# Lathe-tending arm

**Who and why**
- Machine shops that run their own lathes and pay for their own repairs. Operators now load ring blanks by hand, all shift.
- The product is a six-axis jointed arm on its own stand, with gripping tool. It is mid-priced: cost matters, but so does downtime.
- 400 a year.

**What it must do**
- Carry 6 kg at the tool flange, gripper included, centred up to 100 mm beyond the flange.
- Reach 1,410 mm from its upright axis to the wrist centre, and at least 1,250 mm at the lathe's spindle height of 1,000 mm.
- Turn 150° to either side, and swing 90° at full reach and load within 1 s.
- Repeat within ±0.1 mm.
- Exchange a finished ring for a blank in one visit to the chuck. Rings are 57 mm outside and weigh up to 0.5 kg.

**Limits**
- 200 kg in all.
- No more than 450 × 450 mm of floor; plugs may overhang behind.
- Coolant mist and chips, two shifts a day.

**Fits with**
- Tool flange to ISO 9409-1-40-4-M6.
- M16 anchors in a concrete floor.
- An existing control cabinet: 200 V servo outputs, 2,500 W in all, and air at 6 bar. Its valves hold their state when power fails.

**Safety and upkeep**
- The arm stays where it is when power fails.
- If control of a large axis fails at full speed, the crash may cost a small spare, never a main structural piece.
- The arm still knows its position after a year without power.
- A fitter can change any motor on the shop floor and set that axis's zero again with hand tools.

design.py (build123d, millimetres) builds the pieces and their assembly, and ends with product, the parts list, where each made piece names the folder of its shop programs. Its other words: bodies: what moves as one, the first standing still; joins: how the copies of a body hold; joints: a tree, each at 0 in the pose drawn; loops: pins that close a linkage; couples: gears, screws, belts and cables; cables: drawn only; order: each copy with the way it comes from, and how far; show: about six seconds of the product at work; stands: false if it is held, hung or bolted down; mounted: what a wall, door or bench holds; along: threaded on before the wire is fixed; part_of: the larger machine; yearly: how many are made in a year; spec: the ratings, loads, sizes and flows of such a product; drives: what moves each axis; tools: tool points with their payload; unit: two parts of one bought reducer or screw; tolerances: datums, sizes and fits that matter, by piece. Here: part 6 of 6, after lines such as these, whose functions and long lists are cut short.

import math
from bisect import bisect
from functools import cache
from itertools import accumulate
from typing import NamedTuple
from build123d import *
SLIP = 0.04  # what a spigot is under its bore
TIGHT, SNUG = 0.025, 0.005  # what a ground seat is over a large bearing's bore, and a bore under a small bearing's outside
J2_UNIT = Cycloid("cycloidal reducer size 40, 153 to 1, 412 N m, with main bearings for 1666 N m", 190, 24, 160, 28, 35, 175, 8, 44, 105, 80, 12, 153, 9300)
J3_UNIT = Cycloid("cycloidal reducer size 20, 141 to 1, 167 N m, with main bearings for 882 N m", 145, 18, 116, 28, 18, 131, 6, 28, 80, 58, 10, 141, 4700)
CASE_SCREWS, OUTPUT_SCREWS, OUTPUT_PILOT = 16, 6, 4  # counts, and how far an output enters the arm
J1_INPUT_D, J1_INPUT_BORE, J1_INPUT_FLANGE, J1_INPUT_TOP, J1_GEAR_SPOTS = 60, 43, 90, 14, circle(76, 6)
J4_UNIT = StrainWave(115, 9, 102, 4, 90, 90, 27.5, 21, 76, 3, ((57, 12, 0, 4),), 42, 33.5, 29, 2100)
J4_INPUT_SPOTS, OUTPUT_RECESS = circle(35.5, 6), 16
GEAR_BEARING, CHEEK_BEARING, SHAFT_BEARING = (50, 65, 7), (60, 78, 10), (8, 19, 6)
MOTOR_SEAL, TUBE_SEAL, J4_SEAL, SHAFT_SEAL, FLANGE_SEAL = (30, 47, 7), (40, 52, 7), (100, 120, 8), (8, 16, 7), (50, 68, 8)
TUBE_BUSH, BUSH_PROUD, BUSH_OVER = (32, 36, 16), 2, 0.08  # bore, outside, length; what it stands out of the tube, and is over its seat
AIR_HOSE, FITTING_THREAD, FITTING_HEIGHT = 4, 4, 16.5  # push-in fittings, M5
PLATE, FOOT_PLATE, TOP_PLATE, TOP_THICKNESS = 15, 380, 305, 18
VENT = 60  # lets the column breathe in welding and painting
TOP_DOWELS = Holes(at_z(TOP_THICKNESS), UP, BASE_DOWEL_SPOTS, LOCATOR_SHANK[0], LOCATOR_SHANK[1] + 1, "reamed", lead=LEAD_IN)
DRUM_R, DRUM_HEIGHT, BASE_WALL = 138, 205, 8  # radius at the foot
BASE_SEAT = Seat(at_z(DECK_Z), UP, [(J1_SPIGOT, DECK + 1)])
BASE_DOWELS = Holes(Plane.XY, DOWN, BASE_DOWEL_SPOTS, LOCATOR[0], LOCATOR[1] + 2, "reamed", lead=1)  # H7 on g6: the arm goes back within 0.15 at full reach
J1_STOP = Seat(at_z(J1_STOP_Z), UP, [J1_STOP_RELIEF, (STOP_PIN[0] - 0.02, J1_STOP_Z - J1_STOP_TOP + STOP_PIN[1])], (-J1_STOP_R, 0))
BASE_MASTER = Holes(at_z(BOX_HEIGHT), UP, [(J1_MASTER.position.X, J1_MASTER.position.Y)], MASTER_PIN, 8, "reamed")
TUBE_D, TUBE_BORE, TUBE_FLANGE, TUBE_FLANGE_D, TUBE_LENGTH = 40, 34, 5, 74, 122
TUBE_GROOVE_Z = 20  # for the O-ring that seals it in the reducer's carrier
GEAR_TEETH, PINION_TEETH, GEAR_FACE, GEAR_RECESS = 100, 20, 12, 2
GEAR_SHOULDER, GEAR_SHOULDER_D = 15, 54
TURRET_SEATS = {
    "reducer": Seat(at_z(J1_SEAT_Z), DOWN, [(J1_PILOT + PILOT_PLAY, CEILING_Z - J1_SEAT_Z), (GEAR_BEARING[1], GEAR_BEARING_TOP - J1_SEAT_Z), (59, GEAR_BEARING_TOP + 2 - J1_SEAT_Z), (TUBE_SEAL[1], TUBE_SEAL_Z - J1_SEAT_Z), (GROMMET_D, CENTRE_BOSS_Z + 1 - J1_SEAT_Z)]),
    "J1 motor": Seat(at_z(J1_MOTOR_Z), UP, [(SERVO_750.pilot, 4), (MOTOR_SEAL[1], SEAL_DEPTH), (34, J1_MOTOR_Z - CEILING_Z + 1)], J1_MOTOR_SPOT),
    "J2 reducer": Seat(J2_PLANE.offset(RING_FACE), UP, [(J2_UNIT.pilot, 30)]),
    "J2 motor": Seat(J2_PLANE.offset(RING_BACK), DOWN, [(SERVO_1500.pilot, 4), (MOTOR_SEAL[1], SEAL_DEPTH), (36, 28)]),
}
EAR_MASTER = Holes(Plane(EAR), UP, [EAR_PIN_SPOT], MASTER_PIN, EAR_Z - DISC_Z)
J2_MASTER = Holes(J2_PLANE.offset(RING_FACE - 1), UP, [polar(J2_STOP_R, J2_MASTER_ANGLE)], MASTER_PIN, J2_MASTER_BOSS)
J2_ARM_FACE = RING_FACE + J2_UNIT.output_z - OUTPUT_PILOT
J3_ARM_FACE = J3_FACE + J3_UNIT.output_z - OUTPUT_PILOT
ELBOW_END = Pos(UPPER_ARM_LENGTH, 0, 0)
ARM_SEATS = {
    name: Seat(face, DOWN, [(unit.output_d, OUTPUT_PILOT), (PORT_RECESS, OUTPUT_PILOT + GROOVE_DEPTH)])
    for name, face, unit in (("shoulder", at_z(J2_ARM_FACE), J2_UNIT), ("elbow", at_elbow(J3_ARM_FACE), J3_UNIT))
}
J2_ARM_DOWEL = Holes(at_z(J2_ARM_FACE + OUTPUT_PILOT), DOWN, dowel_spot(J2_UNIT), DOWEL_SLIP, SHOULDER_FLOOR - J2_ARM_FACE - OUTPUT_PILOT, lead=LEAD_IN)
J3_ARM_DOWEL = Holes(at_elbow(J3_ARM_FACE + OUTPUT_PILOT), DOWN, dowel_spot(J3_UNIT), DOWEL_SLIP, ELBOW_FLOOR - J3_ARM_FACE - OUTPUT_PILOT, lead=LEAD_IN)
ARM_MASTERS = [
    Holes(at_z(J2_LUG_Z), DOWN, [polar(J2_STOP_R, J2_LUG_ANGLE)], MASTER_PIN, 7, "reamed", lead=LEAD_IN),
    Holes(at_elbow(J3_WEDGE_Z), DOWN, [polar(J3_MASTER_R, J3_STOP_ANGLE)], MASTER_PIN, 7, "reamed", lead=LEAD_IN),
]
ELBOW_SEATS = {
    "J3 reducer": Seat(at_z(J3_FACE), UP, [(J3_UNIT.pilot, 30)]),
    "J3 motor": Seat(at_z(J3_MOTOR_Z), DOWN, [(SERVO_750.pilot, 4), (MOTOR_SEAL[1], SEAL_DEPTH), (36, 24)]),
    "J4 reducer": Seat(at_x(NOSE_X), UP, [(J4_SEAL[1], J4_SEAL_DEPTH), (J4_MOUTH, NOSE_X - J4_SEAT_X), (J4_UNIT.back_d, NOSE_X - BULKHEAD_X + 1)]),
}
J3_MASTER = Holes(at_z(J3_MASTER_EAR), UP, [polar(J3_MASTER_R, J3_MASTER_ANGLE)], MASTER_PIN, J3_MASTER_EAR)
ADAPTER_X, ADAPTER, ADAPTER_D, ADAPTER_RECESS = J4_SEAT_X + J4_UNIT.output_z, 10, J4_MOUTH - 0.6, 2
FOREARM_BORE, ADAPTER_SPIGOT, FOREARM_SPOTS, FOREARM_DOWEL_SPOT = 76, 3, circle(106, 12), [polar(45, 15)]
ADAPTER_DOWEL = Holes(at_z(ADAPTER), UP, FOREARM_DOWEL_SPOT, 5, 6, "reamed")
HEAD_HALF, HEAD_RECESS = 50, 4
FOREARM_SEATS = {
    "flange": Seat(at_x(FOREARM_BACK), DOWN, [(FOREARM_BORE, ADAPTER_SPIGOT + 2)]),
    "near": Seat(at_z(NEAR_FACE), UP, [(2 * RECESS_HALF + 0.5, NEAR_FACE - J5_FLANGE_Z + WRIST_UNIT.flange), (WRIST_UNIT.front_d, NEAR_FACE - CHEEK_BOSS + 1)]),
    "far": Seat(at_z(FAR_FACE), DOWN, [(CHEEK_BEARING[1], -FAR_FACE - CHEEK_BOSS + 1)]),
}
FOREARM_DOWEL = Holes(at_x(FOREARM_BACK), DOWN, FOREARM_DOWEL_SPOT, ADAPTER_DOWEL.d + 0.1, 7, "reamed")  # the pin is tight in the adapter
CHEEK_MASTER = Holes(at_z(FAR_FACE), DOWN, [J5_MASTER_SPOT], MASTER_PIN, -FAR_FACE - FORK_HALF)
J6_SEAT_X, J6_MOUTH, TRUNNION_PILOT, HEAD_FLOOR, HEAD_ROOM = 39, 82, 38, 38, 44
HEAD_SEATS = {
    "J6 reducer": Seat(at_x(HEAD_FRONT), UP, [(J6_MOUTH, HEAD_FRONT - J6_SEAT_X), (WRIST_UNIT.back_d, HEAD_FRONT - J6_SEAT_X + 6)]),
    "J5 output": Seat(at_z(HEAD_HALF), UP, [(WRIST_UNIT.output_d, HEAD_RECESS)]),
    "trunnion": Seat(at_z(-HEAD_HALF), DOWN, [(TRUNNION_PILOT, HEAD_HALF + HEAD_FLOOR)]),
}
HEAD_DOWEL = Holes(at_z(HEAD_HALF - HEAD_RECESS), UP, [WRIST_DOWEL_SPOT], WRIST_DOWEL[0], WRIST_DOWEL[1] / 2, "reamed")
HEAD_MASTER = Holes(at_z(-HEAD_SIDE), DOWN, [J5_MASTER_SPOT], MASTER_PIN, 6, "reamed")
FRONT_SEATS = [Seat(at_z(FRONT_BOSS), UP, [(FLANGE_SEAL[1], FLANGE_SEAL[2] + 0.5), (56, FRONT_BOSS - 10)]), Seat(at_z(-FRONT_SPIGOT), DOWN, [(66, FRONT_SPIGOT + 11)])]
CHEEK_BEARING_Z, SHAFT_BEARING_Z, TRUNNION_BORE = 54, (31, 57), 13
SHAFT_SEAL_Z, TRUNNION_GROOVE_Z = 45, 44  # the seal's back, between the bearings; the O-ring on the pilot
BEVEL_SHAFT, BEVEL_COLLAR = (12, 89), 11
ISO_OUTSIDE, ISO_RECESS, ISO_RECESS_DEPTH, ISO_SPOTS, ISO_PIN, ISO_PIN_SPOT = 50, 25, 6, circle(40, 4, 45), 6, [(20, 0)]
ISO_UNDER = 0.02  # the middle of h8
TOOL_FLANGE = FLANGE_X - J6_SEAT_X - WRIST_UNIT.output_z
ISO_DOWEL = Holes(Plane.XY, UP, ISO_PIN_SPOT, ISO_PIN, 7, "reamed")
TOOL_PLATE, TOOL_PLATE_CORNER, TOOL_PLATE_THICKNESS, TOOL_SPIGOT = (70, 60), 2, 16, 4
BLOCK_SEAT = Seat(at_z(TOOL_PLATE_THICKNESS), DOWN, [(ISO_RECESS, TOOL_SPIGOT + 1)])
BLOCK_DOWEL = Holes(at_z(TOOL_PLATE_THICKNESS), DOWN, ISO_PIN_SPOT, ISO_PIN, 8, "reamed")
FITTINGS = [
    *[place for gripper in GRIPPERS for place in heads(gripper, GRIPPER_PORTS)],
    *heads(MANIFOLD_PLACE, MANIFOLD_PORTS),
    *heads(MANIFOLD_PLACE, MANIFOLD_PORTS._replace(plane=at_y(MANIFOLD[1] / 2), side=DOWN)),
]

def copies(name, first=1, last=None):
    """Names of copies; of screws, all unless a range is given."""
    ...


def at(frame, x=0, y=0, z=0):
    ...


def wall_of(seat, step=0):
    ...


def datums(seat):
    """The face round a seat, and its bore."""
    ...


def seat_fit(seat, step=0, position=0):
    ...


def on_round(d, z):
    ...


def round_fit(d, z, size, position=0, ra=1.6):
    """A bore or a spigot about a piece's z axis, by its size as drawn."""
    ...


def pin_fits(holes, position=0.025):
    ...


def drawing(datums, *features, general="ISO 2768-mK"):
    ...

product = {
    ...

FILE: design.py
    "mounted": ["Pedestal foot-1", *copies("Anchor bolt", 1, 4)],
    "spec": {
        "grams": 181000,
        "volts": 200,
        "watts": 2500,
        "mates": [["Tool flange-1", "PCD 40"]],
        "flows": [{"of": "air", "bar": 6, "in": at(top, z=FITTING_HEIGHT - 1), "out": at(bottom, z=FITTING_HEIGHT - 1), "bore": 2} for top, bottom in zip(FITTINGS[8:], FITTINGS[4:8])],
    },
    # The J1 gears' centres lie within 0.025, of the 0.22 that would use up their backlash; the J5 seats are in line within 0.01 in the head, 0.025 in the forearm
    "tolerances": {
        "Pedestal top": drawing([[VENT, 0, TOP_THICKNESS]], {"at": [TOP_PLATE / 2 - 10, 0, TOP_THICKNESS], "place": 0.05, "ra": 3.2}, *pin_fits(TOP_DOWELS, 0.05)),
        "Cable tube": drawing(
            [on_round(TUBE_D + 8, TUBE_FLANGE), on_round(TUBE_D - SLIP, TUBE_GROOVE_Z / 2)],
            round_fit(TUBE_D - SLIP, TUBE_LENGTH - 8, "js7", ra=0.8),
            *[round_fit(TUBE_BUSH[1], z, "H8") for z in (5, TUBE_LENGTH - 5)],
            general="ISO 2768-fH",
        ),
        "Centre gear": drawing(
            [on_round(J1_INPUT_FLANGE - 4, GEAR_RECESS), on_round(J1_INPUT_FLANGE, 0)],
            {"at": [0, 0, 0], "d": J1_INPUT_FLANGE, "size": "H7", "ra": 0.8},
            round_fit(GEAR_BEARING[0] + TIGHT, GEAR_SHOULDER + 3, "h6", 0.03, 0.8),
            general="ISO 2768-fH",
        ),
        "Base": drawing([[DRUM_R - 3, 0, 0], wall_of(BASE_SEAT)], seat_fit(BASE_SEAT), {**seat_fit(J1_STOP, 1), "size": "H6"}, *pin_fits(BASE_DOWELS, 0.04), *pin_fits(BASE_MASTER, 0.05)),

        "Turret": drawing(
            datums(TURRET_SEATS["reducer"]),
            seat_fit(TURRET_SEATS["reducer"]),
            seat_fit(TURRET_SEATS["reducer"], 1, 0.02),  # the gear bearing's seat is ground with the pilot
            *[seat_fit(TURRET_SEATS["reducer"], step, 0.1) for step in (3, 4)],  # a lip seal and a grommet
            *[seat_fit(TURRET_SEATS[name], step, 0.05) for name in ("J1 motor", "J2 motor") for step in (0, 1)],
            seat_fit(TURRET_SEATS["J2 reducer"], 0, 0.06),
            *pin_fits(EAR_MASTER, 0.05),
            *pin_fits(J2_MASTER, 0.05),
        ),
        # J3's seat lies within 0.05 of its 595 from J2's, and its face is parallel to J2's within 0.04
        "Upper arm": drawing(
            [on_round(J2_UNIT.output_d - 6, J2_ARM_FACE + OUTPUT_PILOT), wall_of(ARM_SEATS["shoulder"])],
            seat_fit(ARM_SEATS["shoulder"]),
            seat_fit(ARM_SEATS["elbow"], 0, 0.1),
            {"at": at(ELBOW_END, J3_UNIT.output_d / 2 - 3, 0, J3_ARM_FACE + OUTPUT_PILOT), "place": 0.02, "ra": 1.6},
            *[fit for holes in (J2_ARM_DOWEL, J3_ARM_DOWEL, *ARM_MASTERS) for fit in pin_fits(holes, 0.07)],
        ),
        "Elbow housing": drawing(
            datums(ELBOW_SEATS["J3 reducer"]),
            seat_fit(ELBOW_SEATS["J3 reducer"]),
            *[seat_fit(ELBOW_SEATS["J3 motor"], step, 0.05) for step in (0, 1)],
            {**seat_fit(ELBOW_SEATS["J4 reducer"], 0, 0.1), "size": "H8"},
            seat_fit(ELBOW_SEATS["J4 reducer"], 2, 0.1),
            *pin_fits(J3_MASTER, 0.05),
        ),
        "Forearm": drawing(datums(FOREARM_SEATS["far"]), seat_fit(FOREARM_SEATS["far"]), seat_fit(FOREARM_SEATS["near"], 1, 0.05), seat_fit(FOREARM_SEATS["flange"], 0, 0.1), *pin_fits(FOREARM_DOWEL, 0.1), *pin_fits(CHEEK_MASTER, 0.05)),
        "J4 adapter": drawing(
            [on_round(J4_UNIT.output_d - 6, 0), on_round(J4_UNIT.output_d, -1)],
            round_fit(J4_UNIT.output_d, -1, "H7"),
            round_fit(FOREARM_BORE - SLIP, ADAPTER + 1, "js7", 0.04),
            round_fit(J4_SEAL[0], -2, "h9", 0.04, 0.8),
            *pin_fits(ADAPTER_DOWEL, 0.04),
            general="ISO 2768-fH",
        ),
        "Wrist head": drawing(
            datums(HEAD_SEATS["trunnion"]),
            seat_fit(HEAD_SEATS["trunnion"]),
            seat_fit(HEAD_SEATS["J5 output"], 0, 0.02),
            *[seat_fit(HEAD_SEATS["J6 reducer"], step, 0.05) for step in (0, 1)],
            *pin_fits(HEAD_DOWEL),
            *pin_fits(HEAD_MASTER, 0.05),
        ),
        "Trunnion": drawing(
            [on_round(TRUNNION_PILOT + 4, HEAD_HALF), on_round(TRUNNION_PILOT - SLIP, HEAD_HALF - 2)],
            round_fit(TRUNNION_PILOT - SLIP, HEAD_HALF - 2, "js6"),
            round_fit(CHEEK_BEARING[0] + TIGHT, CHEEK_BEARING_Z + 5, "h6", 0.02, 0.8),
            *[round_fit(SHAFT_BEARING[1] - SNUG, z + 3, "JS6", 0.03) for z in SHAFT_BEARING_Z],
            round_fit(SHAFT_SEAL[1], SHAFT_SEAL_Z - 3, "H8", 0.05),
            general="ISO 2768-fH",
        ),
        "Bevel shaft": drawing(
            [on_round(BEVEL_COLLAR - 1, SHAFT_BEARING_Z[0]), on_round(SHAFT_BEARING[0], SHAFT_BEARING_Z[0] + 3)],
            round_fit(SHAFT_BEARING[0], SHAFT_SEAL_Z - 5, "js5", ra=0.4),
            round_fit(SHAFT_BEARING[0], BEVEL_SHAFT[0] + 3, "h6", 0.01, 0.8),
            general="ISO 2768-fH",
        ),
        "Front plate": drawing(
            [on_round(J6_MOUTH + 6, 0), on_round(J6_MOUTH - SLIP, -1)],
            round_fit(J6_MOUTH - SLIP, -1, "js7"),
            {**seat_fit(FRONT_SEATS[0], 0, 0.1), "size": "H8"},
            general="ISO 2768-fH",
        ),
        # ISO 9409-1 asks H7 of the recess and h8 of the outside, which is drawn at the middle of that band
        "Tool flange": drawing(
            [on_round(OUTPUT_RECESS + 6, -TOOL_FLANGE), on_round(OUTPUT_RECESS - SLIP, -TOOL_FLANGE - 1)],
            round_fit(OUTPUT_RECESS - SLIP, -TOOL_FLANGE - 1, "js7"),
            round_fit(ISO_RECESS, -ISO_RECESS_DEPTH / 2, "H7", 0.04),
            round_fit(ISO_OUTSIDE - ISO_UNDER, -TOOL_FLANGE / 2, "js8", 0.04, 0.8),
            *pin_fits(ISO_DOWEL, 0.05),
            general="ISO 2768-fH",
        ),
        "Tool plate": drawing(
            [on_round(ISO_RECESS + 4, 0), on_round(ISO_RECESS - SLIP, -TOOL_SPIGOT / 2)],
            round_fit(ISO_RECESS - SLIP, -TOOL_SPIGOT / 2, "js7"),
            round_fit(ISO_RECESS - SLIP, TOOL_PLATE_THICKNESS + TOOL_SPIGOT / 2, "js7", 0.05),
            general="ISO 2768-fH",
        ),
        "Gripper block": drawing(datums(BLOCK_SEAT), seat_fit(BLOCK_SEAT), *pin_fits(BLOCK_DOWEL), general="ISO 2768-fH"),
    },
}
